We supply clinics that fit children with artificial arms. They ask for a lifelike, powered right hand and forearm for children of about ten, ready to bolt to a socket that the clinic makes.

1. We need 100 a year. Each follows a mirrored scan of the child's sound arm, in its skin tone, with no seam across palm or back of the hand. The first scan measures 63 mm wide and 65 mm deep at the socket, 50 by 43 mm at the wrist, and 17 mm through a finger's root.
2. From socket face to longest fingertip: 330 mm at most.
3. The complete arm may weigh one pound, 454 g. Socket, cuff and sensors take 100 g, which leaves 354 g.
4. The four fingers and the thumb bend separately under power, from straight to closed within 1.5 s.
5. The child sets the thumb with the other hand, either facing the fingers or beside the index finger. It must stay there in a full grip.
6. A fingertip presses with 4 N. The hand holds 0.4 kg, such as a full 66 mm drinks can.
7. A grip holds without power. An adult can still prise a dead finger open with 40 N at its tip.
8. It runs 72 hours between charges, at 16 waking hours and 130 grips a day, and charges from a USB-C lead.
9. The wearer can feel how hard the hand grips. The power switch can't be knocked by accident.
10. The socket takes three M3 screws on a 42 mm circle, one at the top. Seven thin sensor wires cross its face 17 mm below the centre.
11. It is worn all day against sweat.
12. A clinic can change a damaged finger with hand tools.

We are a prosthetics workshop and assemble by hand at the bench. We can't keep tooling that fits only one child.

## Design

**The wrist decides the layout**

The hand has to look like the other one, so the scan fixes the outside and everything else fits within it. I need five drives, a battery and electronics, and palm and back may not have a seam.

A small gearmotor of the N20 size measures 12 × 10 × 24 mm, plus a 10 mm shaft. That is longer than a 23 mm first finger segment, so motors in the fingers are out. All of it in the forearm doesn't work either: with the battery stacked on the 90 mm control board, the drive unit has to lie in line with them and needs another 75 mm, against some 135 mm from rim to narrow wrist. So the five motors lie lengthwise in the heel of the palm, three over two, and board and battery share the forearm.

The drives must then enter through the wrist. I build them as one unit, 38 mm wide over its two keys, which slides into rails in the palm. The forearm opens by a cover on its underside, where the seam shows least. I estimate that the unit clears the wrist by only 0.5 mm on its way in, so a slimmer child will need a smaller unit.

A hundred different skins a year rule out moulds. Shell, cover, rim, fingers and thumb are printed in PA12 powder, which needs no supports inside curved ducts and hollows and can be dyed to the child's skin tone. The shell's wall is mostly 2 mm. Joint bores and bearing seats are reamed afterwards, and most small pin holes drilled.

**From 4 N at a pad to a slim drum**

One motor per digit must bend two or three joints. A tendon past free joints would wrap round objects, but the last joint could fold back in a pinch. I put a link inside each first and middle segment instead, crossing from above one joint to below the next, so that the joints bend in step. The links are 1.21 mm phosphor bronze on hardened pins.

The price is torque, because the load works at every joint. For the index finger, straight, the pad is 56, 33 and 11 mm from the three pins. With the links' ratios, 4 N × (56 + 32 + 10) mm is 0.39 N m at the knuckle. A rubber cord opens the finger, which saves a second tendon; its 3.6 N on 5.8 mm adds 0.02 N m.

The tendon passes the knuckle and then pulls on the second segment, with a combined lever of about 10.1 mm when straight. I count on 69% of the pull being left after friction in bush, pulley, liner and roller. The drum must therefore pull 0.41 / 0.0101 / 0.69 = 59 N. A 380:1 motor gives 0.125 N m rated, and its gears strip at about 0.25. On a 4 mm drum radius, 59 N asks 0.24 N m, too near stripping. On 2.05 mm it asks 0.12. A finger takes 18.1 mm of tendon, or 506° of the drum, which at 80 rpm is 1.05 s.

The current limit holds the motor to 0.18 N m, but it can't protect the gears when someone pulls on a finger. A tolerance ring between a brass hub and the brass spool slips at 0.22 N m, where the tendon pulls 107 N. Such rings scatter, so each must be measured in its spool to slip between 0.18 and 0.25. The tendon is 0.6 mm polyethylene braid, good for 550 N. The same ring lets a dead hand be opened, while the high gear ratio and the tendon's friction keep a grip without current. A sintered bronze bush beyond the drum takes about two thirds of the tendon's side load off the gearbox.

The four finger tendons turn over brass pulleys on a 3 mm hardened pin and cross the palm in greased nylon liners. A bush plate shrouds each drum, so that a slack tendon stays on it.

**A thumb that stays where it is put**

The thumb's root turns on a 3 mm stainless shaft held at both ends in the shell. A friction joint would wear and drift, and a sixth motor finds no room, so I use clicks 50° apart. Two sprung balls on an 8.3 mm radius drop into 3.6 mm holes in a steel plate. Each ball presses with about 41 N and its contact slope is 1.33, so they hold 2 × 41 × 1.33 × 8.3 mm = 0.9 N m before friction. I estimate that a full grip asks 0.75.

The thumb's tendon crosses this swivel between two ceramic eyelets, on the palm's side of the shaft, so that its pull opposes that of a pinch. Swinging the thumb aside draws 4.6 mm of tendon. The motor has to pay that out, so a magnet in the root tells a Hall sensor where the thumb is.

**Power, feeling and wires**

Controller and sensors draw about 12 mA for 16 hours, 192 mAh. A grip with five motors at 0.6 A for 1.2 s takes 1 mAh, so 130 grips add 130. A 7.4 V, 1.2 Ah pack lasts 1200 / 322 = 3.7 days.

A magnet in each spool faces an encoder on the palm board. Motor current gives grip force, and a coin vibration motor in the end rim, next to the socket, passes it to the wearer. Five motor pairs and the palm board's lead run back through the wrist to plugs under the cover. The socket's wires leave through a grommet and are tied to a lug inside it, so a tug doesn't reach the board. The power switch latches, and its slider lies below the skin.

**Getting it together**

Liners and inserts go into the shell first. The drive unit is finished on the bench and slid through the wrist, while leaders draw the tendons' plain ends through their liners. The thumb follows on its shaft. Each finger is pinned to a knuckle block outside the hand; the block is pushed into the palm and locked by an M2 set screw from the palm's side. The tendon's eye goes on a pin that can be punched out. Board, battery tray, pack, cover and rim close the arm.

The block makes a finger replaceable. A tendon is another matter: the drive unit has to come out and its tendon ends be threaded again. That is the price of a palm without a seam; the clinics have yet to be asked about it, and a tendon's life has to be tested.

**Against the list**

1. Volume, skin tone and seams: met, but for the parting round the thumb's root, which has to turn. Printed pieces, links and liners follow each scan without moulds. Scan: open. The first fits if the wrist's estimated 0.5 mm proves true in a printed shell; slimmer wrists need a smaller drive unit, still to be designed.
2. Length: met, about 295 mm.
3. Mass: missed. Shell, cover and rim 137 g, fingers 42, thumb 33, drives 86, pack and tray 55, boards, wiring and screws 39, rubber coat 3 (some 100 cm² at 0.3 mm): about 395 g, 41 over. Shell, cover and rim must shed that before release, and still be strong enough for a child's knocks. It has to be worked out how far the palm, which is solid between drives and knuckles, can be hollowed round liners and knuckle blocks, with a way out for the powder, and where the walls can be thinner. The model doesn't have this yet.
4. Separate digits and speed: met running free, 1.05 s for a finger and about 1.1 s for the thumb.
5. Thumb setting: to be tested; the clicks hold 0.9 N m against an estimated 0.75.
6. Fingertip force: met for the length of a grip, with 0.60 N m at the current limit. The middle finger is the worst; it needs 0.42, which uses up its continuous rating. The can is to be tested: I estimate that the contacts span 127 to 163° of it, and bare nylon needs about 150°. The pads of fingers and thumb and the palm therefore get a 0.3 mm coat of soft polyurethane rubber in skin tone, brushed on before assembly. It thins out to nothing at the wrist and the sides of the hand, so that no edge crosses the palm, and stops short of the joints; the holes of the four set screws are plugged meanwhile. At 127° its friction on the can must exceed tan 26.5° = 0.5, since it bears the can's weight too. The test has to show that, and that the coat stays on the nylon. The coat is still missing from the model.
7. Holding without power and prising open: to be tested. I estimate 14 to 25 N at a half-bent tip, with tendon friction on top.
8. Running time: 89 hours by estimate with a new pack, to be tested. At 80% of its capacity that falls to 71, so the pack must be changed sooner. The USB-C socket has its own window with a plug: met.
9. Grip feeling and switch: provided; how clearly a child feels the vibration is to be tested.
10. Socket screws and wires: met, with three M3 inserts on a 42 mm circle, one at the top, and a 4 mm grommet bore 17 mm below the centre.
11. Sweat: to be tested. Both boards are to be varnished, with sockets and switch masked, but the joint gaps are open. The pulleys' pin, the dowels and the rim's two blackened side screws are plain steel and must become stainless.
12. Finger change: to be tested, since the tendon pin comes out toward the neighbouring finger.

One weak spot lies outside the list. A straight finger that is pushed back rests on a ledge 5.8 mm behind its knuckle pin. For the middle finger, each newton at the pad, 59 mm out, puts 59 / 5.8 + 1 = 11.2 N on the pin. Its seats, 2 × 2.6 × 3 mm, reach PA12's 48 MPa at 67 N. A child who falls on one finger will exceed that; the ledge and seats are in the knuckle block, the heel that lands on the ledge is in the finger. Both can be replaced, if point 12 passes its test, but that doesn't settle it: the block needs larger seats and a ledge further back, or the clinics must agree that a fall may break it.

design.py (build123d, millimetres) builds the pieces and their assembly, and ends with product, the parts list, where each made piece names the folder of its shop programs. Its other words: bodies: what moves as one, the first standing still; joins: how the copies of a body hold; joints: a tree, each at 0 in the pose drawn; stops: copies that meet at the end of a range; loops: pins that close a linkage; couples: gears, screws, belts and cables; followers: pushed along until they touch; cables: drawn only; order: each copy with the way it comes from, and how far; show: about six seconds of the product at work; stands: false if it is held, hung or bolted down; mounted: what a wall, door or bench holds; pushed: stays until it is moved on; yearly: how many are made in a year; spec: the ratings, loads, sizes and flows of such a product; drives: what moves each axis; tools: tool points with their payload; harnesses: wires and cables with their ends, holds and runs, cut to length. Part 1 of 3:

FILE: design.py
"""A child's powered right hand and forearm, as it leaves the bench before socket and cuff are fitted.

Five gearmotors in the heel of the palm wind one tendon each, through a slip clutch. Bronze links inside the digits keep their joints in step,
and rubber cords straighten them; the thumb is clicked round by hand.
The arm's own frame: origin in the middle of the rim's face, X toward the fingers, Y toward the thumb, Z out of the back of the hand.
"""
from collections import namedtuple
from functools import cache
from math import acos, asin, atan2, copysign, cos, degrees, dist, hypot, pi, radians, sin, sqrt, tan

from build123d import *


def frame(x, y, z, yaw=0, pitch=0, roll=0):
    """A place whose X axis is turned toward +Y by yaw and downward by pitch, and which is then rolled about it."""
    return Pos(x, y, z) * Rot(0, 0, yaw) * Rot(0, pitch, 0) * Rot(roll, 0, 0)


ARM = frame(150, 0, 102.4, 180, 10)

# Shell. A row: x, y at the little finger's edge and at the thumb's, z below and above, fullness and height at these two edges, lead of the thumb's edge
ARM_ROWS = [
    (0, -32, 31, -32, 33, (2.1, 2.1), (0.5, 0.5), 0),
    (30, -30.5, 29, -31.5, 33, (2.1, 2.1), (1, 1), 0),
    (50, -29, 28, -30, 32, (2.2, 2.2), (1, 1), 0),
    (80, -26, 27.5, -25.5, 30, (2.3, 2.3), (2, 2), 0),
    (112, -21.5, 29.5, -19.5, 29, (2.4, 2.4), (4.5, 4.5), 0),
    (135, -19, 31, -16, 27.5, (2.5, 2.5), (5, 5), 0),
    (146, -20, 31.5, -16.5, 25.5, (2.6, 2.5), (3, 4), 0),
    (160, -25.5, 34.5, -21.5, 22, (2.7, 2.5), (-2, 0), 0),
    (172, -31, 40, -24.5, 18, (2.8, 2.5), (-7, -4), 1),
    (183, -35, 44, -25, 14, (2.9, 2.4), (-11, -7), 2),
    (192, -37.5, 41, -23.5, 11, (3, 2.4), (-14, -7), 4),
    (201, -40, 35.5, -21, 8.5, (3.2, 2.6), (-16, -5.5), 7),
]
# Toward the knuckles the section parts into four lobes. A row: x from the knuckle pin, half width, z above and below, z of the web above and below
LOBE_ROWS = [(-13, 9.3, 11.6, -11.5, 9, -11.4), (-6.5, 8.7, 11.4, -9.5, 6.8, -8.8), (0, 8.2, 9, -8.5, 1, -4.5), (8, 8, 7.9, -7.9, 0, -3)]
WALL = 2
WRIST_WALL, WRIST_PATCH = 1.4, ((126, 156), (-19, 1), (-20, -2))  # a thinner patch inside the wrist: x, y, z
GAP = 0.4  # between printed faces that move
FIT = 0.2  # between printed faces that are pushed together

# Back-stops: the angles between which a wedge of the fork reaches in to the tongue's hub. At a knuckle the tongue's heel lands on a ledge in the block,
# at the next joint its shoulder meets a deep lip
LEDGE, DEEP_LIP, STOP_HUB, HUB_GAP = (165, 190), (90, 138), 3.3, 0.3
# A joint: half thickness, half width, its tongue's radius and width, its pin, the bend that it has room for, its back-stop; then, for the links, the radius
# and size of the anchor pin in its fork, and the radius, angle and size of the crank pin in its tongue.
# A digit: the knuckle's frame, lengths, joints, and the knuckle's bend in the grip shown
Joint = namedtuple("Joint", "r w tongue wide pin travel stop anchor crank")
Anchor, Crank = namedtuple("Anchor", "r pin"), namedtuple("Crank", "r angle pin")
Digit = namedtuple("Digit", "root lengths joints bend")
FULL_JOINTS = (Joint(8.5, 8.2, 8, 6.4, (3, 12), 90, LEDGE, Anchor(4, (2, 12)), None),
               Joint(7, 7.5, 5.5, 7.2, (2.5, 13), 90, DEEP_LIP, Anchor(3.3, (1.5, 12)), Crank(4, -60, (2, 7))),
               Joint(5.8, 6.5, 4.3, 6.4, (2, 10), 75, None, None, Crank(4, -50, (1.5, 6))))
SMALL_JOINTS = (Joint(7.8, 7.5, 7.3, 6.4, (3, 12), 90, LEDGE, Anchor(3.7, (2, 11)), None),
                Joint(6.4, 6.8, 4.9, 7.2, (2.5, 12), 90, DEEP_LIP, Anchor(3.3, (1.5, 10)), Crank(3.7, -63, (2, 7))),
                Joint(5.4, 6, 3.9, 6.4, (2, 10), 79, None, None, Crank(3.7, -60, (1.5, 6))))
THUMB_JOINTS = (Joint(9, 9.6, 8.2, 6.4, (3, 16), 83, LEDGE, Anchor(4.3, (2, 12)), None),
                Joint(8, 8.8, 6.5, 8.2, (2.5, 13), 90, DEEP_LIP, None, Crank(4, -55, (2, 8))))
THUMB_OPEN = 18  # the thumb opens so far behind the line of its root
DIGITS = {
    "Index": Digit(frame(235, 19, -10, -8, 24, 0), (23, 22, 17), FULL_JOINTS, 0),
    "Middle": Digit(frame(235, -1, -10, -11, 24, 4), (25, 23, 17), FULL_JOINTS, 0),
    "Ring": Digit(frame(229, -20, -14, -14, 26, 9), (23, 22, 17), FULL_JOINTS, 51),
    "Little": Digit(frame(218, -36, -20, -17, 28, 14), (19, 17, 16), SMALL_JOINTS, 59),
    "Thumb": Digit(frame(198, 30.5, -28, 6, 58, -114) * Rot(0, -THUMB_OPEN, 0), (25, 23), THUMB_JOINTS, 24),
}
FINGERS = ("Index", "Middle", "Ring", "Little")
FULLNESS = 2.2  # of a finger's section; 2 is an ellipse
LEAD_IN = 0.4  # on a tongue's flanks, which are its joint's thrust faces
SHOULDER, VEE = 3, 1.8  # behind the pin the fork's lip meets the tongue's shoulder, in a seam that points toward the fingertip
CROWN = 0.3  # a cheek's radius falls by this share toward the side
FACET_LOW, FACET_LEAN = 0.4, 35  # the facets on the palm's side of each joint begin at this share of its half thickness
CREASE_D, CREASE_DEEP = 1, 0.3  # the skin's folds over the joints, and the cuticles
PIN_PLAY, PIN_SKIN, PUNCH_D = 0.1, 1.2, 1  # a joint pin's play in the tongue; the skin over its far end, and the hole for a punch there
KNURL_HIGH, KNURL_L = 0.08, 0.7  # a pin's tail bites into the nylon; its length is a share of the diameter
LINK_T, LINK_W, LINK_RIM, LINK_PLAY = 1.21, 0.9, 0.9, 0.05  # a link's width is a share of its pins' diameter
LINK_SLIT, LINK_ROOM, ANCHOR_AT = 1.6, LINK_RIM + 0.3, 30  # the links lie in the digit's middle plane, so that their pins bear evenly
TENDON_D, CHANNEL_D, MOUTH_Y, TENDON_ARM = 0.6, 1.6, -0.6, 6  # the tendon leaves the palm so far below the knuckle's pin
ROLLER_D, ROLLER_W, ROLLER_R, ROLLER_BORE, ROLLER_PIN = 4.6, 2, 2.25, 2.1, (2, 6)  # in each first tongue; ROLLER_R: to the middle of the tendon
ROLLER_BACK, ROLLER_SUNK = 1.6, 3  # from the corner of a square round the knuckle
QUADRANT, QUADRANT_Y, QUADRANT_W, TENDON_PIN = 0.8, -2.2, 1.2, (1.5, 10)  # the tendon's groove in the second tongue, at this share of its half thickness
ELASTIC_Y = -2.6
ELASTIC_D, ELASTIC_TAUT, KNOT_D = 2, 1.6, 4  # the return cord, slack and fitted, and room for its knots
NAIL_PROUD, NAIL_L, NAIL_END = 0.2, 1.15, 0.93  # its length as a share of the joint's half width, its end as a share of the tip's length
BLOCK_W, BLOCK_HIGH, BLOCK_LOW, BLOCK_TAIL, BLOCK_BACK, BLOCK_SKIN = 12, 5.2, 4.6, 3.2, 15.5, 1.9  # knuckle block; its bevels lie so far inside the joint's radius
LOCK_X, LOCK_Y, LOCK_SEAT, LOCK_TIP, LOCK_L, LOCK_HOLE = -12.5, 3, 2.4, 7.2, 16, 2.2  # its M2 set screw, a cross pin from the palm to the back of the hand
ELASTIC_KNOT = Vector(LOCK_X + 0.3, -2, 3)
LINER_D, LINER_BORE, LINER_FLARE, DUCT_D = 2, 1, 1.6, 2.4  # greased nylon tube in the palm's tendon ducts; a hot cone opens its ends
LINER_BENDS = {"Index": (6.5, 10.5), "Middle": (8.5, 15), "Ring": (6, 30), "Little": (6, 9.5)}  # from each end to a corner, and the corners' radius
EYELET_D, EYELET_BORE, EYELET_L, EYELET_R = 4, 1.2, 3, 2.2  # ceramic guides of the thumb's tendon, with a waisted bore
EYELET_FUNNEL = (2.2, 4.6)  # the tendon's way from its drum into the wall's eyelet: across at the eyelet's middle, and at the mouth
GLUE_PLAY = 0.1  # in the drilled seats of eyelets and plungers
THUMB_PIT, THUMB_PIT_D = (19, 105), 2.6  # the hole over the knot of the thumb's return cord: x, and angle from Y toward Z
LITTLE_PIT, LITTLE_PIT_D = (3.5, 95), 1.6  # the pit on the back of the little fingertip, likewise

# Thumb swivel: X along the shaft, angles from Y toward Z
SWIVEL = frame(197, 28, -7.5, -16, 11)
SWIVEL_TRAVEL = 50
ROOT_BACK, ROOT_FRONT, ROOT_R, ROOT_FLAT = -13, 7.5, 13.5, 12
NECK_ROWS = [(-3.5, 1, -1, -6, 10, 10), (-3.5, 1.3, -9.5, -24, 11, 11)]  # middle x, y, z, pitch, half length, half width
NECK_TURN, NECK_BLEND = 235, 5  # where the base joint's pin points, seen from above; the radius that blends the neck into the hand
SHAFT_D, SHAFT_PLAY, SHAFT_BORE, SHAFT_L, SHAFT_FROM = 3, 0.03, 3.1, 31, -19
HEAD_D, HEAD_L, HEAD_SLOT, HEAD_SLOT_DEEP, CENTRE_D = 4, 4, 0.6, 1.2, 1.4  # the shaft's slotted M4 head, and the centre in its other end
CAP_D, CAP_SUNK, CAP_RING = 6.5, 0.8, 8
STOP_X, STOP_DEEP, STOP_HALF = 2.6, 2, 14  # lug that ends the swivel's travel
DETENT_R, DETENT_AT, DETENT_HOLE, DETENT_GAP = 8.3, (-50, 65), 3.6, 0.3  # two balls in the root's back click into a plate that the shell holds
DETENT_D, DETENT_T, DETENT_BORE, DETENT_HUB, DETENT_KEY = 22.2, 1.21, 3.2, 7, (142, 215)  # the plate, and the sector in which the shell's key lies
PLUNGER_D, PLUNGER_L, BALL_D, BALL_STROKE = 6, 15, 4.5, 1.5  # smooth ball plunger
MAGNET_X, MAGNET_AT, MAGNET_D, MAGNET_H = -0.3, 120, 6, 3  # it lies beside the palm board's Hall sensor when the thumb is aside, and far from it when opposed

# Forearm cover and end rim; angles from Y toward Z
RIM_T, RIM_EDGE, RIM_SPIGOT = 5, 1.5, 3
SEAM_Z = -2.5
SEAM = [(100, SEAM_Z), (118, -3.3), (133, -7), (143, -19)]  # x, z: straight from the rim, then down to the wrist
SLIT, SLIT_FROM = 0.6, 19
TAB_T, TAB_HIGH, TAB_SPANS, TONGUE_SPAN = 1.3, 4, [(11.6, 22), (84, 92)], (2, 16)  # the cover's tabs, and its tongue at the wrist
BAND_X, LINE_W, LINE_DEEP = 9, 0.8, 0.5  # the line round the arm beside the rim
DIMPLES, DIMPLE_D = [(143, 13), (136, -55), (133, -93)], 2  # at the wrist: x and angle
SIDE_SCREWS = frame(16, 0, 0, roll=29 - 90)  # the two holes on the thumb's side: Z points out of the arm
SIDE_PITCH, SIDE_PAD, SIDE_SEAT = 6.2, 27, 28.7
RIM_SCREW_R, RIM_SCREW_AT, RIM_SEAT = 26, (4, 62, 118, 176, 240, 300), 3  # M3
RIM_BOSS_D, RIM_BOSS_L, RIM_INSERT_D, RIM_INSERT_L = 8, 6.4, 4, 5.7
SOCKET_CIRCLE = 42  # three M3 inserts for the socket
GROMMET_Z, GROMMET_HOLE, GROMMET_BORE, GROMMET_D, GROMMET_PANEL, GROMMET_LIP = -17, 6, 4, 9, 1.5, 1.5
TIE_X, TIE_Z = 9.5, GROMMET_Z - GROMMET_BORE / 2  # the lug that the socket's wires are tied to
RIM_FLOOR, BUZZER_AT, BUZZER_D, BUZZER_H = 2.4, (0, 4), 10, 2.7  # coin vibration motor
BOSS_D, M2_CLEAR, M2_HEAD_ROOM, INSERT_L, INSERT_HOLE = 6.4, 2.4, 4.2, 4, 5.5

# Drive unit: X along the motors' shafts, from their faces
DRIVE = frame(168, -1.7, -2.9, -8, 11, 6)
MOTOR_PITCH, MOTOR_ROW = 11, 7
MOTORS = {"Index": (MOTOR_PITCH / 2, -MOTOR_ROW), "Middle": (0, MOTOR_ROW), "Ring": (-MOTOR_PITCH / 2, -MOTOR_ROW),
          "Little": (-MOTOR_PITCH, MOTOR_ROW), "Thumb": (MOTOR_PITCH, MOTOR_ROW)}
MOTOR_W, MOTOR_H, MOTOR_GEARS, MOTOR_CAN, MOTOR_TAB, MOTOR_TABS = 12, 10, 9, 15, 3, 8  # N20 gearmotor, 380:1
MOTOR_SHAFT, MOTOR_FLAT, MOTOR_SHAFT_L, MOTOR_BOSS, MOTOR_SCREWS = 3, 2.5, 10, 4, 9
FACE_T, PILOT_D, TAIL_SCREWS, TAIL_Z = 1.7, 4.03, (-42.5, -48), -4.5
POSTS, PEGS, DOWEL_D, DOWEL_L = [(-13.2, -6.2), (13.2, -6.2)], [(-5.5, 11.2), (5.5, 11.2)], 2, 8
DOWEL_SEAT, DOWEL_HOLE = 1.97, 2.03  # tight in the carrier, sliding in the bush plate
HUB_X, HUB_NECK, HUB_COLLAR, HUB_PLAY = 1.9, 5, 0.5, 0.06  # the hub floats on the motor's flatted shaft
CLUTCH_BORE, CLUTCH_D, CLUTCH_L, CLUTCH_STRIP, CLUTCH_WAVES = 6, 7, 4, 0.15, 10  # tolerance ring between hub and spool
SPOOL_X, SPOOL_D, CUP_L, SPOOL_L = 3.6, 9, 7.2, 10.9
CUP_DEEP, SHAFT_ROOM, SHAFT_ROOM_DEEP = HUB_COLLAR + CLUTCH_L, 3.3, 6.7
SPOOL_R, DRUM_AT, DRUM_W, DRUM_FLANGE = 2.05, 9.3, 2, 5  # SPOOL_R: to the middle of the tendon. The slim drum spares the gears, and takes three turns side by side
DRUM_SIDE = {name: -1 if name in ("Ring", "Little") else 1 for name in MOTORS}  # the side on which each tendon leaves its drum
KNOT_AT, KNOT_HOLE, KNOT_DEEP, CORD_HOLE = 8.75, 1.8, 9.2, 0.8
JOURNAL_D, JOURNAL_L, EDGE = 2.94, 5.1, 0.2
PLATE_BACK, PLATE_X, PLATE_T, SHROUD_D = 11.4, 14.7, 5, 5.3  # the plate shrouds the drums from its back to PLATE_X, where the bushes begin
TENDON_SLIT = 1.4
BUSH_D, BUSH_L, BUSH_SEAT = 5, 4, 4.97  # sintered bush 3 x 5 x 4, ISO 2795
KEY_INNER, KEY_OUTER, RAIL_INNER, RAIL_FROM, RAIL_PLAY, RAIL_FLARE = 14, 19, 17.5, 13, 0.3, 2.2
KEY_HALF = {1: 2.8, -1: 5}  # on each side; the taller key bridges the pocket of the little finger's pulley
SPOOL_MAGNET, MAGNET_SEAT, ENCODER_T = 2, 2.05, 1.75  # magnet 2 x 2 in the journal, facing the palm board's AS5600 encoder
PALM_BOARD_X, PALM_BOARD_T = PLATE_X + PLATE_T + GAP + ENCODER_T, 1
DRUM_X = SPOOL_X + DRUM_AT
GUIDE_D, GUIDE_L, GUIDE_SEAT = 3, 36, 2.97  # hardened dowel, the axle of the fingers' four pulleys
PULLEY_D, PULLEY_W, PULLEY_R, PULLEY_GROOVE, PULLEY_BORE = 6.4, 2.6, 2.9, 2, 3.07  # PULLEY_R: to the middle of the tendon
GUIDE_X = 16.3
THUMB_EYELET = (12.6, 22.5, 6.7)
PALM_SOCKET, LANE_HOLE = (-2.5, -6.3), 1.8
LEAD_AT, LEAD_GROOVE = (-11.9, -10.4), 2.6  # the palm board's lead lies in a groove along the unit, inside its outline
ROOM_END = 27.5  # the palm is solid from here on
CARRIER_OUTLINE = [(7, -13.3), (16.1, -8), (16.1, 10.5), (13, 13.5)]  # y, z; this and the next are half outlines
PLATE_OUTLINE = [(7.6, -12.6), (15.5, -8), (16.5, 1), (16.7, 9.2), (13.3, 12.7), (7, 13.4)]
PALM_BOARD_OUTLINE = [(7, -12.4), (15.5, -7.6), (15.5, 10), (13.2, 12), (-13.2, 12), (-16, 9.4), (-17, 0), (-17, -3.8), (-14.6, -8.4),
                      (-11.2, -8.8), (-10.2, -9.8), (-7, -12.4)]

# Forearm board and battery: Z points out of the board's parts side, toward the cover
BOARD = frame(55, -1.7, 6.6, 5, 0, 180)
BOARD_L, BOARD_W, BOARD_T, BOARD_CORNER, BOARD_HOLE = 90, 44, 1.6, 3, 2.2
BOARD_SOCKETS = {"J1": (39.5, -7), "J2": (41.5, 13), "J4": (-41, 9), "J5": (-40.8, -6.3), "J6": (-41, -16.5)}  # motors, palm, battery, socket, vibration
BOARD_HOLES = [(x, y) for x in (-33, 20) for y in (-18.5, 18.5)]
USB_X, USB_Z, USB_WINDOW = -22, 3.2, (13.4, 7.4)  # room for a USB-C plug's grip, 12.35 x 6.5
USB_CORNER, USB_PLUG_Y, USB_PLUG_T = 3, 23.8, 2.6  # the plug that shuts the window
BUTTON_X, BUTTON_SEAT, BUTTON_KNOB, BUTTON_FLANGE = -5, 24.3, (6, 4, 2), (13, 10, 2.1)  # the slider's knob lies below the skin
FLANGE_ASIDE = 2  # so that the board's edge bears on the middle of the slider's flange
SWITCH_L, SWITCH_H, SWITCH_DEEP, SWITCH_FRONT = 8.6, 4.4, 4.5, 20.1  # right-angle slide switch
SWITCH_LEVER, SWITCH_STROKE, SWITCH_LEGS, SWITCH_LEG_HOLE = (2, 1.5, 4), 2, 8.2, 1.5
TRAY_Z, TRAY_T, TRAY_FOOT = 8.6, 1.5, 1
PACK_FROM, PACK_L, PACK_W, PACK_H = -28, 54, 34, 12.5
PAD_L, PAD_W, PAD_T, PAD_CORNER = 48, 24, 1, 3


# ---------------------------------------------------------------- sculpted bodies
UP = (Align.CENTER, Align.CENTER, Align.MIN)
DOWN = (Align.CENTER, Align.CENTER, Align.MAX)


def spot(place, x=0, y=0, z=0):
    return (place * Pos(x, y, z)).position


def way(place, x=0, y=0, z=0):
    return (spot(place, x, y, z) - place.position).normalized()


def polar(r, angle):
    return r * cos(radians(angle)), r * sin(radians(angle))


def brick(xs, ys, zs):
    (x0, x1), (y0, y1), (z0, z1) = sorted(xs), sorted(ys), sorted(zs)
    return Solid.make_box(x1 - x0, y1 - y0, z1 - z0, Plane((x0, y0, z0)))


def rod(start, end, d):
    start, end = Vector(start), Vector(end)
    return Solid.make_cylinder(d / 2, (end - start).length, Plane(start, z_dir=end - start))


def drilled(start, end, d):
    """A blind hole with its 118 degree point."""
    point = Solid.make_cone(d / 2, 0, 0.3 * d, Plane(Vector(end), z_dir=Vector(end) - Vector(start)))
    return rod(start, end, d) + point


def duct(path, d):
    return Solid.sweep(Face(Wire.make_circle(d / 2, Plane(path @ 0, z_dir=path % 0))), Wire(path.edges()))


def oval(angle, fullness):
    u, v = polar(1, angle)
    return polar((abs(u) ** fullness + abs(v) ** fullness) ** (-1 / fullness), angle)


def arm_ring(row, inset=0):
    """48 points round one row of the arm, from the little finger's edge over the back."""
    x, y0, y1, z0, z1, (full0, full1), (edge0, edge1), lead = row
    middle, points = (z0 + z1) / 2, []
    for k in range(48):
        side, up = polar(1, 180 - 7.5 * k)
        u, v = oval(degrees(atan2(up * sqrt((y1 - y0) / (z1 - z0)), side)), (full0 + full1) / 2 + (full1 - full0) / 2 * side)
        arch = middle + (edge1 - edge0) / 2 * u + ((edge0 + edge1) / 2 - middle) * u * u
        points.append(Vector(x + lead * u, (y0 + y1) / 2 + ((y1 - y0) / 2 - inset) * u, arch + ((z1 - z0) / 2 - inset) * v))
    return points


def lobe_ring(row):
    """The same 48 points round the four fingers' roots and the webs between them."""
    x, half, top, bottom, web_top, web_bottom = row
    roots = [(DIGITS[name].root, DIGITS[name].joints[0].r / FULL_JOINTS[0].r) for name in reversed(FINGERS)]
    sides = []
    for high, web in ((top, web_top), (bottom, web_bottom)):
        points = []
        for k, (root, size) in enumerate(roots):
            for angle in range(150, 0, -30):
                u, v = oval(angle, FULLNESS)
                outer = (k, u > 0) in ((0, False), (3, True))
                z = high * v if outer else max(high * v, web + (high - web) * cos(0.45 * pi * u) ** 2, key=abs)
                points.append(spot(root, x * size, half * u * size, z * size))
            if k < 3:
                points.append((spot(root, x, half, web) + spot(roots[k + 1][0], x, -half, web)) / 2)
        sides.append(points)
    (little, small), (index, _) = roots[0], roots[3]
    return [spot(little, x * small, -half * small), *sides[0], spot(index, x, half), *reversed(sides[1])]


def section(points):
    """A closed, smooth outline through a ring of points, as two splines that meet tangentially."""
    cut = len(points) // 4
    first, second = (points[1] - points[-1]) / 2, (points[cut + 1] - points[cut - 1]) / 2
    runs = ((points[:cut + 1], [first * 0.98, second * 0.98]), (points[cut:] + points[:1], [second, first]))
    return Wire([Edge.make_spline(run, ways, parameters=list(range(len(run))), scale=False) for run, ways in runs])


def lofted(rings, count):
    """A smooth solid through rings of points. It is lofted through evenly spaced sections that never overshoot the rings."""
    steps = [sum((q - p).length for p, q in zip(a, b)) / len(a) for a, b in zip(rings, rings[1:])]
    rates = [[(q - p) / h for p, q in zip(a, b)] for a, b, h in zip(rings, rings[1:], steps)]
    mean = lambda p, q: Vector(*(2 * a * b / (a + b) if a * b > 0 else 0 for a, b in zip(p, q)))
    slopes = [rates[0], *([mean(p, q) for p, q in zip(a, b)] for a, b in zip(rates, rates[1:])), rates[-1]]
    sections = []
    for i in range(count):
        s, k = i * sum(steps) / (count - 1), 0
        while k < len(steps) - 1 and s > steps[k]:
            s, k = s - steps[k], k + 1
        t, h = s / steps[k], steps[k]
        points = [a * ((1 + 2 * t) * (1 - t) ** 2) + p * (t * (1 - t) ** 2 * h) + b * (t * t * (3 - 2 * t)) + q * (t * t * (t - 1) * h)
                  for a, b, p, q in zip(rings[k], rings[k + 1], slopes[k], slopes[k + 1])]
        sections.append(section(points))
    return Solid.make_loft(sections)


@cache
def arm_skin():
    """Forearm, palm and the fingers' roots as one body; it ends square, beyond the knuckles."""
    rings = [arm_ring(row) for row in ARM_ROWS] + [lobe_ring(row) for row in LOBE_ROWS]
    along, end = way(DIGITS["Middle"].root, x=1), spot(DIGITS["Middle"].root, x=15)
    return lofted(rings + [[p + along * (end - p).dot(along) for p in rings[-1]]], 46)


@cache
def arm_room(inset=WALL, rows=len(ARM_ROWS)):
    return lofted([arm_ring(row, inset) for row in [(-1, *ARM_ROWS[0][1:]), *ARM_ROWS[1:rows]]], 2 * rows)


def digit_point(row, angle, grow=0):
    """On the skin of a row of x, half width, z below and z above."""
    (x, w, z0, z1), (u, v) = row, oval(angle, FULLNESS)
    return Vector(x, (w + grow) * u, (z0 + z1) / 2 + ((z1 - z0) / 2 + grow) * v)


def digit_body(rows, count=9, grow=0):
    return lofted([[digit_point(row, 180 - 22.5 * k, grow) for k in range(16)] for row in rows], count)


def tip_body(joint, length, grow=0):
    """A fingertip: the back falls away under the nail, and the pad closes in a dome."""
    r, w, dome = joint.r, joint.w, 1.2 * joint.r
    rows = [(-r - 1, 1.02 * w, -1.03 * r, 1.03 * r), (0, w, -r, r), (length - dome, 0.86 * w, -0.9 * r, 0.72 * r)]
    for angle in (20, 40, 55, 70, 83):
        share, ahead = polar(1, angle)
        rows.append((length - dome * (1 - ahead), 0.83 * w * share, -0.86 * r * share, 0.66 * r * share))
    return digit_body(rows, 22, grow)


def on_skin(body, start, heading):
    """Where a line from inside a sculpted body meets its skin."""
    return max((point for point, _ in body.find_intersection_points(Axis(start, heading))), key=lambda point: point.dot(Vector(heading)))


def crease(body, x, bow):
    """A fold across a digit's back. Its ends sweep forward by bow, and run out of the skin."""
    points = []
    for share in (-1, -0.67, -0.33, 0, 0.33, 0.67, 1):
        out = Vector(0, *polar(1, 90 + 70 * share))
        points.append(on_skin(body, (x + bow * share ** 2, 0, 0), out) + out * (CREASE_D / 2 - CREASE_DEEP * (1 - 1.5 * share ** 4)))
    return duct(Edge.make_spline(points), CREASE_D)


# ---------------------------------------------------------------- the joint that all digits share
def crowned(joint, outline):
    """A body across the joint whose side outline follows the cheeks' radius, which falls toward both sides."""
    radius = lambda share: joint.r * (1 - CROWN * share ** 2) + 0.2
    return Solid.make_loft([Plane.XZ.offset(share * joint.w) * outline(radius(share)) for share in (-1.25, 0, 1.25)])


def arc_outline(r, start, end, corners):
    """An arc about the pin from one angle to another, closed through the corners."""
    arc = [polar(r, angle) for angle in (start, (start + end) / 2, end)]
    path = [arc[2], *corners, arc[0]]
    return Wire([Edge.make_three_point_arc(*arc), *(Edge.make_line(a, b) for a, b in zip(path, path[1:]))])


def across(outline, width, y=0):
    return Solid.extrude(Plane.XZ.offset(width / 2 - y) * Face(outline), (0, width, 0))


def beyond_cheeks(joint, lean=20):
    """All that lies in front of a fork's two rounded cheeks."""
    far, back = 3 * joint.r, -joint.r - 2 * GAP

    def outline(r):
        x, z = polar(r, lean - 90)
        return arc_outline(r, 60, lean - 90, [(back, z + (back - x) * tan(radians(lean))), (back, -far), (2 * far, -far), (2 * far, far), (r / 2, far)])
    return crowned(joint, outline)


def fork_back(joint):
    return -joint.r - 1.5 * GAP


def before_seam(joint):
    """All that lies above the pin and in front of the seam between lip and shoulder."""
    half = (joint.wide + GAP) / 2
    plan = [(-SHOULDER, -half), (VEE - SHOULDER, 0), (-SHOULDER, half), (1, half), (1, -half)]
    return Solid.extrude(Face(Wire.make_polygon(plan)), (0, 0, 3 * joint.r))


def seam_line(joint):
    """A strip along that seam; the shoulder's edge is let down under it."""
    half = (joint.wide + GAP) / 2
    return brick((-SHOULDER - 1, 0), (-half, half), (1, 2 * joint.r)) - Pos(GAP, 0, 0) * before_seam(joint)


def stop_wedge(joint, gap=0, sweep=0):
    """A fork's back-stop. Swept through the joint's travel, it is the notch in the tongue."""
    start, end = joint.stop[0], joint.stop[1] + sweep
    return across(arc_outline(STOP_HUB + gap, start, end, [polar(2 * joint.r, angle) for angle in (end, (start + end) / 2, start)]), 2 * joint.w)


def fork_slot(joint, reach=2):
    """Room for the tongue under the fork's lip, and for the next segment when it is bent."""
    r, far, back = joint.tongue + GAP, reach * joint.r, fork_back(joint)
    room = across(arc_outline(r, 90, 170, [(back, -joint.r / 8), (back, -far), (far, -far), (far, far), (0, far)]), joint.wide + GAP)
    return (room - stop_wedge(joint, HUB_GAP) if joint.stop else room) + before_seam(joint)


def beside_tongue(joint):
    """Room for the two cheeks through the whole travel, and the facets below them."""
    far, end, low = 3 * joint.r, joint.travel - 86, FACET_LOW * joint.r

    def outline(r):
        x, z = polar(r + GAP, end)
        knee = x + (low + z) * tan(radians(end))
        return arc_outline(r + GAP, 59, end, [(knee, -low), (knee + (far - low) * tan(radians(FACET_LEAN)), -far), (-far, -far), (-far, far), (polar(r + GAP, 59)[0], far)])
    return (crowned(joint, outline) - brick((-2 * far, far), (-joint.wide / 2, joint.wide / 2), (-2 * far, 2 * far))).solids()


def behind_tongue(joint):
    """All that lies behind the round tongue, whose edges are chamfered, and behind its shoulder. Where a ledge is the stop, the shoulder stays clear of the lip."""
    far, half = 2 * joint.r, joint.wide / 2 + 0.05

    def outline(r):
        x, z = polar(r, 245)
        return arc_outline(r, 90, 245, [(far, z - (far - x) * tan(radians(25))), (-far, -far), (-far, far), (0, far)])
    steps = ((-half, LEAD_IN), (LEAD_IN - half, 0), (half - LEAD_IN, 0), (half, LEAD_IN))
    behind = Solid.make_loft([Plane.XZ.offset(y) * outline(joint.tongue - less) for y, less in steps], ruled=True)
    return behind - Pos(GAP if joint.stop == LEDGE else 0, 0, 0) * before_seam(joint)


# A cross pin: its place in the side view, its diameter and length, the y of its far end, and the half width of the piece there
Pin = namedtuple("Pin", "x z d length seat half")


def joint_pin(joint, x=0):
    return Pin(x, 0, *joint.pin, min(joint.pin[1] / 2, joint.w - PIN_SKIN), joint.w)


def anchor_pin(joint, x=0):
    """It spans a fork, through a curved slot in the tongue, and holds the near end of a link."""
    (dx, z), (d, length) = polar(joint.anchor.r, ANCHOR_AT), joint.anchor.pin
    return Pin(x + dx, z, d, length, min(length / 2, joint.w - 1.5 * PIN_SKIN), joint.w)


def crank_pin(joint):
    """The fork's cheeks shut it in."""
    r, angle, (d, length) = joint.crank
    return Pin(*polar(r, angle), d, length, length / 2, joint.wide / 2)


def roller_pin(joint):
    """It is pressed flush with the tongue, which keeps its knurl out of the roller's pocket."""
    d, length = ROLLER_PIN
    return Pin(joint.r - ROLLER_BACK, ROLLER_SUNK - joint.r, d, length, length - joint.wide / 2, joint.wide / 2)


def tendon_pin(joint):
    """It is pressed last, through the tendon's spliced eye. It is clear of the cheeks, so that a punch frees the tendon."""
    return Pin(*polar(joint.r + 1.6, 18), *TENDON_PIN, 4.6, joint.w)


def pin_holes(pin):
    """A blind seat, with a small hole through which the pin can be punched out."""
    return [drilled((pin.x, -pin.half - 1, pin.z), (pin.x, pin.seat, pin.z), pin.d), rod((pin.x, pin.seat, pin.z), (pin.x, pin.half + 1, pin.z), PUNCH_D)]


# ---------------------------------------------------------------- links and cords
def link_length(name, k):
    """A link crosses its segment, from an anchor above the near joint's pin to a crank below the far one's."""
    digit = DIGITS[name]
    x, z = polar(*digit.joints[k + 1].crank[:2])
    return dist(polar(digit.joints[k].anchor.r, ANCHOR_AT), (digit.lengths[k] + x, z))


def bends(name, knuckle):
    """The bend of each joint of a digit, as its links give it."""
    digit, angles = DIGITS[name], [knuckle]
    for k, (near, far) in enumerate(zip(digit.joints, digit.joints[1:])):
        (x, z), (crank, straight, _) = polar(near.anchor.r, ANCHOR_AT + angles[k]), far.crank
        span = hypot(digit.lengths[k] - x, z)
        opening = acos((span ** 2 + crank ** 2 - link_length(name, k) ** 2) / (2 * span * crank))
        angles.append(straight + 360 - degrees(atan2(z, x - digit.lengths[k]) + opening))
    return angles


def link_pitch(name, k):
    return round(link_length(name, k), 1)


def coupling_link(name, k):
    pitch, d = link_pitch(name, k), anchor_pin(DIGITS[name].joints[k]).d
    with BuildPart() as part:
        with BuildSketch():
            Rectangle(pitch, LINK_W * d)
            with GridLocations(pitch, 0, 2, 1):
                Circle(d / 2 + LINK_RIM)
                Circle((d + LINK_PLAY) / 2, mode=Mode.SUBTRACT)
        extrude(amount=LINK_T)
    return part.part


def link_slit(near, far, length):
    """The way of a link through its segment."""
    half = anchor_pin(near).d / 2
    return across(arc_outline(near.anchor.r + half + LINK_ROOM, 52, 152, [(0, 0), (length, -far.crank.r - half - LINK_RIM), (length, 0)]), LINK_SLIT)


def anchor_slot(joint):
    """The middle line of the anchor pin's slot. Its end meets the pin as the back-stop closes, and takes a share; under a deep lip it runs out into the notch."""
    start, end = ANCHOR_AT + degrees(FIT / joint.anchor.r), DEEP_LIP[1] if joint.stop == DEEP_LIP else ANCHOR_AT + joint.travel
    return Edge.make_three_point_arc(*(polar(joint.anchor.r, angle) for angle in (start, (start + end) / 2, end)))


def crank_slit(joint):
    """Room for the far end of a link as it swings about its crank pin."""
    far, (x, z, d) = 2 * joint.r, crank_pin(joint)[:3]
    room = d / 2 + LINK_ROOM
    return Pos(x, 0, z) * across(arc_outline(room, 0, 70, [(-x, 0.5 - z), (-far - x, 0.6 * far - z), (-far - x, -far), (room, -far)]), LINK_SLIT)


def tendon_mouth(joint):
    """Where a tendon leaves the palm or the thumb's root."""
    return Vector(fork_back(joint), MOUTH_Y, -TENDON_ARM)


def quadrant_r(joint):
    """To the middle of the tendon, which passes outside the crank pin's seat."""
    return max(QUADRANT * joint.r, joint.crank.r + crank_pin(joint).d / 2 + LINK_RIM)


def tendon_way(near, far, length):
    """Through a first segment, from over its roller to under the next joint's quadrant."""
    roller = roller_pin(near)
    return Vector(roller.x, 0, roller.z + ROLLER_R), Vector(length, QUADRANT_Y, -quadrant_r(far))


def quadrant_slit(joint):
    """The groove in which a tendon runs round the second tongue and up to its pin."""
    r, far, (x, z) = quadrant_r(joint), 2 * joint.r, tendon_pin(joint)[:2]
    corners = [(x - 1.6, z + 0.4), (x - 0.8, z + 1.6), (x + 0.8, z + 1.6), (x + 1.6, z + 0.4), (r + 1.5, -far), (-r, -far)]
    return across(arc_outline(r - TENDON_D / 2, 225, 345, corners), QUADRANT_W, QUADRANT_Y)


def elastic_crest(joint):
    """The mouth of the return cord's channel in a first segment."""
    return Vector(joint.anchor.r, ELASTIC_Y, joint.anchor.r + ELASTIC_D / 2)


def over_knuckle(joint, angle):
    """On the return cord, where it lies on the heel and the anchor pin of a bent digit."""
    x, z = polar(joint.anchor.r + (anchor_pin(joint).d + ELASTIC_TAUT) / 2, angle)
    return Vector(x, ELASTIC_Y, z)


def elastic_groove(joint):
    """In the first tongue's flank; the fork's cheek shuts it."""
    r, far, (x, _, z) = joint.anchor.r + anchor_pin(joint).d / 2, 2 * joint.r, elastic_crest(joint)
    top = r + ELASTIC_TAUT + FIT
    return across(arc_outline(r, 45, 175, [(-far, 0), (FIT - SHOULDER, far), (FIT - SHOULDER, top), (1, top), (x, z + ELASTIC_D / 2)]), ELASTIC_D, ELASTIC_Y)


def elastic_end(far, length):
    """The return cord's outer knot, in a well behind the first segment's fork."""
    return Vector(length + fork_back(far) - 2.5, ELASTIC_Y, 1.5)


# ---------------------------------------------------------------- fingers and thumb
def segment_pins(name, k):
    """The pins that are pressed into a digit's segment, by their job. Segment -1 is its knuckle block, or the thumb's root."""
    digit, pins = DIGITS[name], {}
    if k >= 0:
        pins = {"crank": crank_pin(digit.joints[k])} if k else {"roller": roller_pin(digit.joints[k])}
    if k == 1:
        pins["tendon"] = tendon_pin(digit.joints[k])
    for fork in digit.joints[k + 1:k + 2]:
        x = digit.lengths[k] if k >= 0 else 0
        pins["joint"] = joint_pin(fork, x)
        if fork.anchor:
            pins["anchor"] = anchor_pin(fork, x)
    return pins


def tongued(name, k, body, creases):
    """What every segment has: creases, a tongue, the ends of link and tendon that reach it, and its pins' holes."""
    joint = DIGITS[name].joints[k]
    with BuildPart(mode=Mode.PRIVATE) as part:
        add(body)
        add([crease(body, x, bow) for x, bow in creases], mode=Mode.SUBTRACT)
        add(behind_tongue(joint), mode=Mode.SUBTRACT)
        add(beside_tongue(joint), mode=Mode.SUBTRACT)
        if joint.stop != LEDGE:
            add(seam_line(joint) - Pos(0, 0, -CREASE_DEEP) * body, mode=Mode.SUBTRACT)
        if joint.stop:
            add(stop_wedge(joint, sweep=joint.travel + 4) - Pos(0, 0, STOP_HUB - 1) * before_seam(joint), mode=Mode.SUBTRACT)
        with Locations(Plane.XZ):
            Hole((joint.pin[0] + PIN_PLAY) / 2)
        if k:
            add(crank_slit(joint), mode=Mode.SUBTRACT)
        if k == 1:
            add(quadrant_slit(joint), mode=Mode.SUBTRACT)
        for job, pin in segment_pins(name, k).items():
            for hole in [rod((pin.x, -pin.half - FIT, pin.z), (pin.x, pin.half + FIT, pin.z), pin.d)] if job in ("crank", "roller") else pin_holes(pin):
                add(hole, mode=Mode.SUBTRACT)
    return part.part


def segment(name, k, creases, hump=0):
    """A finger segment with a tongue at its near joint and a fork at its far one."""
    (near, far), length = DIGITS[name].joints[k:k + 2], DIGITS[name].lengths[k]
    r, w = (near.r + far.r) / 2 - 0.15, (near.w + far.w) / 2 - 0.25
    rows = [(-near.r - 1, near.w + 0.2, -near.r - 0.3, near.r + 0.3 + 4 * hump), (0, near.w, -near.r, near.r + hump), (length / 2, w, -r, r),
            (length, far.w, -far.r, far.r), (length + far.r + 1, far.w - 0.5, 0.5 - far.r, far.r - 0.6)]
    blank = tongued(name, k, digit_body(rows), creases)
    with BuildPart(mode=Mode.PRIVATE) as part:
        add(blank)
        with Locations((length, 0, 0)):
            add(fork_slot(far), mode=Mode.SUBTRACT)
            add(beyond_cheeks(far), mode=Mode.SUBTRACT)
        # the link's slit, and the curved slot for its anchor pin
        add(link_slit(near, far, length), mode=Mode.SUBTRACT)
        with BuildSketch(Plane.XZ):
            SlotArc(anchor_slot(near), anchor_pin(near).d + 0.5)
        extrude(amount=near.wide / 2 + FIT, both=True, mode=Mode.SUBTRACT)
    return part.part


def first_segment(name):
    (near, far), length = DIGITS[name].joints[:2], DIGITS[name].lengths[0]
    blank = segment(name, 0, [(length - 7.5, 2.5), (length - 5, 1.5)] if name in FINGERS else [(length - 10, 2)], hump=0.4)
    (over, quadrant), roller, crest, knot = tendon_way(near, far, length), roller_pin(near), elastic_crest(near), elastic_end(far, length)
    well = Vector(knot.X, -LINK_SLIT - KNOT_D / 2, knot.Z)
    with BuildPart() as part:
        add(blank)
        # the roller's pocket, the tendon's slit over it, and its channel, whose walls it doesn't touch
        with BuildSketch(Plane.XZ):
            SlotCenterPoint((roller.x, -near.r), (roller.x, roller.z), ROLLER_D + 0.6)
        extrude(amount=ROLLER_W / 2 + FIT, both=True, mode=Mode.SUBTRACT)
        with BuildSketch(Plane.XZ):
            Polygon((0, -2 * near.r), (over.X + 2, -2 * near.r), (over.X + 2, over.Z - GAP), (length, quadrant.Z), (length, 0), (over.X - 3, 0),
                    (over.X - 3, over.Z + FIT), (0, -STOP_HUB - FIT / 2), align=None)
        extrude(amount=LINK_SLIT / 2, both=True, mode=Mode.SUBTRACT)
        add(rod(over + (1, 0, 0), quadrant - (0, 0, 0.2), CHANNEL_D + GAP), mode=Mode.SUBTRACT)
        # the return cord's groove, channel and well
        add(elastic_groove(near), mode=Mode.SUBTRACT)
        add(rod(crest + (crest - knot).normalized(), knot + (1, 0, 0), ELASTIC_D + FIT), mode=Mode.SUBTRACT)
        add(rod(well, well + (6, 0, 0), KNOT_D), mode=Mode.SUBTRACT)
        if name == "Thumb":
            x, angle = THUMB_PIT
            add(rod((x, knot.Y, knot.Z), (x, *polar(near.w + 1, angle)), THUMB_PIT_D), mode=Mode.SUBTRACT)
    return part.part


def second_segment(name):
    blank = segment(name, 1, [(5.8, -1), (DIGITS[name].lengths[1] - 5, 1.5)])
    crank = crank_pin(DIGITS[name].joints[1])
    with BuildPart() as part:
        add(blank)
        add(brick((0, crank.x + crank.d / 2 + LINK_ROOM), (-LINK_SLIT / 2, LINK_SLIT / 2), (crank.z, 0)), mode=Mode.SUBTRACT)  # the two links' slits meet
    return part.part


def nail_bed(joint, length):
    """The sloping flat on which a nail is bonded, from its middle."""
    return Plane(frame(NAIL_END * length - NAIL_L * joint.w / 2, 0, 0.25 * joint.r, pitch=12))


def nail_prism(joint, length, grow=0):
    with BuildPart(mode=Mode.PRIVATE) as prism:
        with BuildSketch(nail_bed(joint, length)):
            RectangleRounded(NAIL_L * joint.w + 2 * grow, 1.24 * joint.w + 2 * grow, 0.52 * joint.w + grow)
        extrude(amount=joint.r)
    return prism.part


def fingertip(name):
    """The last segment, with the nail's recess in front of a cuticle."""
    digit = DIGITS[name]
    joint, length = digit.joints[-1], digit.lengths[-1]
    cuticle = NAIL_END * length - NAIL_L * joint.w - 1.2
    blank, recess = tongued(name, len(digit.joints) - 1, tip_body(joint, length), [(cuticle, 2)]), nail_prism(joint, length, FIT)
    with BuildPart() as part:
        add(blank)
        add(recess, mode=Mode.SUBTRACT)
        if name == "Little":
            x, angle = LITTLE_PIT
            add(drilled((x, *polar(joint.r + 1, angle)), (x, *polar(joint.r - 1.2, angle)), LITTLE_PIT_D), mode=Mode.SUBTRACT)
    return part.part


def nail(name):
    joint, length = DIGITS[name].joints[-1], DIGITS[name].lengths[-1]
    blank = nail_prism(joint, length)
    with BuildPart() as part:
        add(blank)
        add(tip_body(joint, length, NAIL_PROUD), mode=Mode.INTERSECT)
    return part.part


def block_prism(joint, grow=0):
    """A knuckle block's section, from its back to beyond the cheeks. Its corners are bevelled, to leave the shell's cheeks a wall; its tail is shallower, and lies over the tendon's duct."""
    with BuildPart(mode=Mode.PRIVATE) as prism:
        for back, low in ((-BLOCK_BACK, BLOCK_TAIL), (fork_back(joint) + 2 * FIT - grow, BLOCK_LOW)):
            with BuildSketch(Plane.YZ.offset(back)):
                with Locations((0, (BLOCK_HIGH - low) / 2)):
                    Rectangle(BLOCK_W + 2 * grow, BLOCK_HIGH + low + 2 * grow)
                RegularPolygon(joint.r - BLOCK_SKIN + grow, 4, major_radius=False, mode=Mode.INTERSECT)
            extrude(amount=joint.r + 2 - back)
    return prism.part


def knuckle_block(joint):
    """The inner fork of a knuckle, with its back-stop. It is pinned to its finger and then pushed into the palm, whose cheeks hide both pins"""
    blank = block_prism(joint)
    with BuildPart() as part:
        add(blank)
        chamfer(part.faces().sort_by(Axis.X)[0].edges(), 0.5)
        add(fork_slot(joint), mode=Mode.SUBTRACT)
        add(beyond_cheeks(joint, lean=0), mode=Mode.SUBTRACT)
        add(brick((ELASTIC_KNOT.X, 0), (-joint.wide / 2 - FIT, ELASTIC_Y + ELASTIC_D / 2 + FIT), (ELASTIC_KNOT.Z - ELASTIC_D / 2, joint.r)), mode=Mode.SUBTRACT)
        add(rod(ELASTIC_KNOT - (0, 0, KNOT_D / 2), ELASTIC_KNOT + (0, 0, joint.r), KNOT_D), mode=Mode.SUBTRACT)  # the return cord is knotted, and tightened, here
        with Locations((LOCK_X, LOCK_Y, BLOCK_HIGH)):
            CounterBoreHole(LOCK_HOLE / 2, 1.5, BLOCK_HIGH - LOCK_SEAT + INSERT_L)  # M2 insert
        for pin in (joint_pin(joint), anchor_pin(joint)):
            with Locations(Plane.XZ * Pos(pin.x, pin.z)):
                Hole(pin.d / 2)
    return part.part


def make_link():
    return coupling_link("Index", 0)


def make_second_link():
    return coupling_link("Index", 1)


def make_long_first_link():
    return coupling_link("Middle", 0)


def make_long_second_link():
    return coupling_link("Middle", 1)


def make_little_first_link():
    return coupling_link("Little", 0)


def make_little_second_link():
    return coupling_link("Little", 1)


def make_knuckle_block():
    return knuckle_block(FULL_JOINTS[0])


def make_little_knuckle_block():
    return knuckle_block(SMALL_JOINTS[0])


def make_finger_first_segment():
    return first_segment("Index")


def make_finger_middle_segment():
    return second_segment("Index")


def make_long_finger_first_segment():
    return first_segment("Middle")


def make_long_finger_middle_segment():
    return second_segment("Middle")


def make_little_finger_first_segment():
    return first_segment("Little")


def make_little_finger_middle_segment():
    return second_segment("Little")


def make_thumb_first_segment():
    return first_segment("Thumb")


def make_fingertip():
    return fingertip("Index")


def make_little_fingertip():
    return fingertip("Little")


def make_thumb_tip():
    return fingertip("Thumb")


def make_fingernail():
    return nail("Index")


def make_little_fingernail():
    return nail("Little")


def make_thumbnail():
    return nail("Thumb")


# ---------------------------------------------------------------- thumb swivel, in its own frame
THUMB_BASE = SWIVEL.inverse() * DIGITS["Thumb"].root
DETENT_X = ROOT_BACK - GAP
BALL_X = DETENT_X + DETENT_T + sqrt(BALL_D ** 2 - DETENT_HOLE ** 2) / 2
PLUNGER_X = DETENT_X + DETENT_T + DETENT_GAP
PLUNGER_SEAT = PLUNGER_X + PLUNGER_L - 0.2  # a plunger's chamfered end stops in the drill's cone
DETENTS = [polar(DETENT_R, angle) for angle in DETENT_AT]
MAGNET = Plane.YZ.offset(MAGNET_X - MAGNET_H / 2).location * Rot(0, 0, MAGNET_AT) * Pos(ROOT_R - MAGNET_D / 2 - 0.3, 0)
CAP_X = SHAFT_FROM - HEAD_L
THUMB_ELASTIC_KNOT, THUMB_ELASTIC_MOUTH = Vector(-8, 0.3, -10.8), spot(THUMB_BASE, -6.5, ELASTIC_Y, 5.3)
ROOT_EYELET = THUMB_BASE * Pos(tendon_mouth(THUMB_JOINTS[0]) - (EYELET_L / 2, 0, 0)) * Plane.YZ.location
WALL_EYELET = SWIVEL.inverse() * DRIVE * frame(*THUMB_EYELET, 64, 38) * Plane.YZ.location


def along_x(outline, back, front):
    return Solid.extrude(Plane.YZ.offset(back) * Face(outline), (front - back, 0, 0))


def root_room(grow, back, front, closed=False):
    """The thumb root's share of the hand: a drum about the swivel, open toward the palm and, unless closed, toward the side."""
    r, flat, far = ROOT_R + grow, ROOT_FLAT + grow, 45
    low, top = 180 + degrees(atan2(sqrt(r * r - flat * flat), flat)), 40 if closed else 90
    y, z = polar(r, top)
    corners = [(far, z - (far - y) / tan(radians(top)))] if closed else [(far, far), (y, far)]
    return along_x(arc_outline(r, top, low, [(-flat, -far), (far, -far), *corners]), back, front)


def stop_sector(r, start, end, back):
    corners = [polar(ROOT_R + 1.5, end), polar((ROOT_R + 1.5) / cos(radians(end - start) / 2), (start + end) / 2), polar(ROOT_R + 1.5, start)]
    return along_x(arc_outline(r, start, end, corners), back, ROOT_FRONT + 1)


def thumb_neck():
    """The ball of the thumb: it grows out of the hand's edge and bends forward into the base joint's cheeks."""
    joint, line, angles = THUMB_JOINTS[0], THUMB_BASE * Rot(0, THUMB_OPEN, 0), [22.5 * k - 90 for k in range(16)]
    rings = [[spot(frame(x, y, z, pitch=pitch), a * u, b * v) for u, v in (oval(NECK_TURN - angle, 2.6) for angle in angles)]
             for x, y, z, pitch, a, b in NECK_ROWS]
    for x, less in ((0, 0), (joint.r + 1, 0.7)):
        rings.append([spot(line, x, (joint.w - less) * u, (joint.r - less) * v) for u, v in (oval(angle, FULLNESS) for angle in angles)])
    return lofted(rings, 12)


def thumb_ball():
    """The neck, blended into the hand's edge, and cut to the root's share of the hand."""
    edge, neck = SWIVEL.inverse() * arm_skin() & brick((-25, 18), (-22, 30), (-40, 20)), thumb_neck()
    with BuildPart(mode=Mode.PRIVATE) as ball:
        add(edge)
        add(neck)
        fillet(ball.edges(Select.NEW), NECK_BLEND)
        add(root_room(0, ROOT_BACK, ROOT_FRONT, closed=True), mode=Mode.INTERSECT)
        add(neck.split(Plane.YZ.offset(ROOT_FRONT)))
    return ball.part

def detent_key(inner, outer, play=0):
    """A sector on the pocket's back wall, or its keyway. The detent plate slides onto it as the thumb goes in."""
    start, end = DETENT_KEY
    with BuildSketch(mode=Mode.PRIVATE) as key:
        with Locations(polar(-play, (start + end) / 2)):
            Polygon((0, 0), polar(2 * outer, start), polar(2 * outer, end), align=None)
        Circle(outer, mode=Mode.INTERSECT)
        Circle(inner, mode=Mode.SUBTRACT)
    return key.sketch


def eyelet_seat(reach):
    return drilled((0, 0, reach), (0, 0, -EYELET_L / 2), EYELET_D + GLUE_PLAY)


def tendon_fan():
    """Room for the thumb's tendon between its two eyelets, through the whole swivel

    It passes the shaft on the palm's side, so that its pull on the swivel works against that of the grip."""
    start = ROOT_EYELET.position
    ends = [(Rot(-angle, 0, 0) * WALL_EYELET).position for angle in (0, SWIVEL_TRAVEL)]
    plane = Plane(start, z_dir=(ends[0] - start).cross(ends[1] - start))
    with BuildPart(mode=Mode.PRIVATE) as fan:
        with BuildSketch(plane):
            Polygon(*(tuple(plane.to_local_coords(point))[:2] for point in (start, *ends)), align=None)
            offset(amount=1)
        extrude(amount=1.1, both=True)
    return fan.part


def make_thumb_root():
    joint, ball, fan = THUMB_JOINTS[0], thumb_ball(), tendon_fan()
    with BuildPart() as root:
        add(ball)
        add(THUMB_BASE * beyond_cheeks(joint, lean=7), mode=Mode.SUBTRACT)
        add(THUMB_BASE * fork_slot(joint, reach=1.4), mode=Mode.SUBTRACT)
        for hole in pin_holes(joint_pin(joint)) + pin_holes(anchor_pin(joint)):
            add(THUMB_BASE * hole.mirror(Plane.XZ), mode=Mode.SUBTRACT)
        # the thrust ring that takes the detent's push, and the shaft's running bore
        add(rod((0, 0, 0), (ROOT_FRONT + GAP - 0.05, 0, 0), 7))
        with Locations(Plane.YZ):
            Hole(SHAFT_BORE / 2)
        # ways for tendon and return cord, and the eyelet's seat
        add(fan, mode=Mode.SUBTRACT)
        add(ROOT_EYELET * eyelet_seat(EYELET_L), mode=Mode.SUBTRACT)
        add(rod(THUMB_ELASTIC_KNOT, THUMB_ELASTIC_MOUTH + (THUMB_ELASTIC_MOUTH - THUMB_ELASTIC_KNOT) * 0.1, ELASTIC_D + FIT), mode=Mode.SUBTRACT)
        add(rod(THUMB_ELASTIC_KNOT + (1, 0, 0), THUMB_ELASTIC_KNOT - (6, 0, 0), KNOT_D), mode=Mode.SUBTRACT)
        # groove for the stop lug, and the magnet's seat
        add(stop_sector(ROOT_R - STOP_DEEP - GAP, 180 - STOP_HALF - SWIVEL_TRAVEL, 180 + STOP_HALF, STOP_X - GAP), mode=Mode.SUBTRACT)
        with BuildSketch(Plane(MAGNET)):
            SlotCenterPoint((MAGNET_D / 2, 0), (0, 0), MAGNET_D + FIT)
        extrude(amount=MAGNET_H + FIT, mode=Mode.SUBTRACT)
        # the recess that hides the detent plate, open inside the hand for the shell's key, and the plungers' seats
        with BuildSketch(Plane.YZ.offset(PLUNGER_X)):
            Circle(DETENT_D / 2 + DETENT_GAP)
            Polygon((0, 0), polar(DETENT_D, DETENT_KEY[0] - 5), polar(DETENT_D, DETENT_KEY[1]), align=None)
        extrude(amount=DETENT_X - PLUNGER_X, mode=Mode.SUBTRACT)
        add([drilled((ROOT_BACK, *at), (PLUNGER_SEAT, *at), PLUNGER_D + GLUE_PLAY) for at in DETENTS], mode=Mode.SUBTRACT)
    return root.part


def make_detent_plate():
    """Two clicks, opposed and beside the index finger. Each holds 0.9 N m without friction, more than a full grip on the thumb's first segment asks"""
    keyway = detent_key(DETENT_HUB / 2, DETENT_D, FIT)
    with BuildPart() as plate:
        with BuildSketch():
            Circle(DETENT_D / 2)
            add(keyway, mode=Mode.SUBTRACT)
        extrude(amount=DETENT_T)
        Hole(DETENT_BORE / 2)
        with Locations(*(polar(DETENT_R, angle + click) for angle in DETENT_AT for click in (0, SWIVEL_TRAVEL))):
            Hole(DETENT_HOLE / 2)
    return plate.part


def make_swivel_shaft():
    """Its slotted head screws into an insert under the cap, so that the thumb can be taken off"""
    with BuildPart() as shaft:
        Cylinder(HEAD_D / 2, HEAD_L, align=DOWN)  # M4
        chamfer(shaft.edges().filter_by(GeomType.CIRCLE).sort_by(Axis.Z)[-1], EDGE)
        Cylinder((SHAFT_D - SHAFT_PLAY) / 2, SHAFT_L, align=UP)
        chamfer(shaft.edges().sort_by(Axis.Z)[-1], 2 * EDGE)
        with Locations((0, 0, SHAFT_L)):
            Cone(0, CENTRE_D / 2, CENTRE_D / 2 / tan(radians(30)), align=DOWN, mode=Mode.SUBTRACT)
        with Locations((0, 0, -HEAD_L)):
            Box(2 * HEAD_D, HEAD_SLOT, 2 * HEAD_SLOT_DEEP, mode=Mode.SUBTRACT)
    return shaft.part


def make_pivot_cap():
    """The plug behind the swivel shaft; its face follows the skin."""
    with BuildPart() as cap:
        with Locations(Plane.YZ):
            Cylinder(CAP_D / 2 - 0.1, 25, align=DOWN)
        chamfer(cap.faces().sort_by(Axis.X)[-1].edges(), 0.5)
        add((SWIVEL * Pos(CAP_X, 0, 0)).inverse() * arm_room(CAP_SUNK), mode=Mode.INTERSECT)
    return cap.part


# ---------------------------------------------------------------- shell, cover and rim, in the arm's frame
RIM_SCREWS = [polar(RIM_SCREW_R, angle) for angle in RIM_SCREW_AT]
SOCKET_SCREWS = [polar(SOCKET_CIRCLE / 2, angle) for angle in (90, 210, 330)]
SIDE_HOLES = [SIDE_SCREWS * Pos(0, side * SIDE_PITCH / 2, 0) for side in (-1, 1)]
BUTTON = BOARD * frame(BUTTON_X, BUTTON_SEAT, BOARD_T + SWITCH_H / 2, roll=-90)
USB = BOARD * frame(USB_X, USB_PLUG_Y, USB_Z, roll=-90)


def tendon_lane(name):
    """Where a finger's tendon runs forward from its pulley: y and z in the drive unit."""
    y, z = MOTORS[name]
    return y + DRUM_SIDE[name] * SPOOL_R, -copysign(PULLEY_R, z)


def liner_path(name, beyond=0):
    """From a shoulder in the drive room's front wall to the knuckle: three straights and two arcs."""
    root, joint, (lead, bend) = DIGITS[name].root, DIGITS[name].joints[0], LINER_BENDS[name]
    start, end = spot(DRIVE, ROOM_END + 1.6, *tendon_lane(name)), spot(root, *tendon_mouth(joint))
    with BuildLine(mode=Mode.PRIVATE) as path:
        FilletPolyline(start, start + way(DRIVE, x=1) * lead, end - way(root, x=1) * lead, end + way(root, x=1) * beyond, radius=bend)
    return path.wire()


def thumb_tendon_span():
    """From the top of the thumb's drum to the eyelet in the wall, in the drive unit."""
    (y, z), (dy, dz) = MOTORS["Thumb"], polar(SPOOL_R, 78)
    return Vector(DRUM_X, y + dy, z + dz), Vector(THUMB_EYELET)


def cleft(first, second):
    """The parting between two fingers' roots."""
    middle = (spot(first.root, y=-first.joints[0].w) + spot(second.root, y=second.joints[0].w)) / 2
    at = Plane(middle, x_dir=way(first.root, x=1) + way(second.root, x=1), z_dir=way(first.root, z=1) + way(second.root, z=1))
    return at.location * Solid.extrude(Plane.XY.offset(-20) * Face(arc_outline(1.4, 95, 265, [(40, -5), (40, 5)])), (0, 0, 40))


def below_seam(slit=0):
    """The cover's share of the forearm, less the slit that gapes along its edge."""
    curve = [Vector(x - slit / 3, z - slit) for x, z in SEAM]
    step = [(SLIT_FROM, SEAM_Z), (SLIT_FROM + 10, SEAM_Z - slit)] if slit else []
    path = [curve[-1], (curve[-1].X, -50), (RIM_T, -50), (RIM_T, SEAM_Z), *step, curve[0]]
    return across(Wire([Edge.make_spline(curve, [(1, 0), (0.4, -1)]), *(Edge.make_line(a, b) for a, b in zip(path, path[1:]))]), 100)


def rim_boss(y, z):
    """A boss inside the forearm's end, with its web to the wall."""
    with BuildPart(mode=Mode.PRIVATE) as boss:
        with BuildSketch(Plane.YZ.offset(RIM_T)):
            SlotCenterPoint((1.1 * y, 1.1 * z), (y, z), RIM_BOSS_D)
        extrude(amount=RIM_BOSS_L)
        add(arm_room(WALL / 2, 8), mode=Mode.INTERSECT)
    return boss.part


def skin_marks():
    """The line beside the rim, and the dimples at the wrist."""
    marks = [brick((BAND_X - LINE_W / 2, BAND_X + LINE_W / 2), (-40, 40), (-40, 40)) - arm_room(LINE_DEEP, 8)]
    for x, angle in DIMPLES:
        out = Vector(0, *polar(1, angle))
        marks.append(Plane(on_skin(arm_skin(), (x, 6, 5), out) + out * DIMPLE_D / 2, x_dir=out, z_dir=(1, 0, 0)) * Solid.make_sphere(0.7 * DIMPLE_D))
    return marks
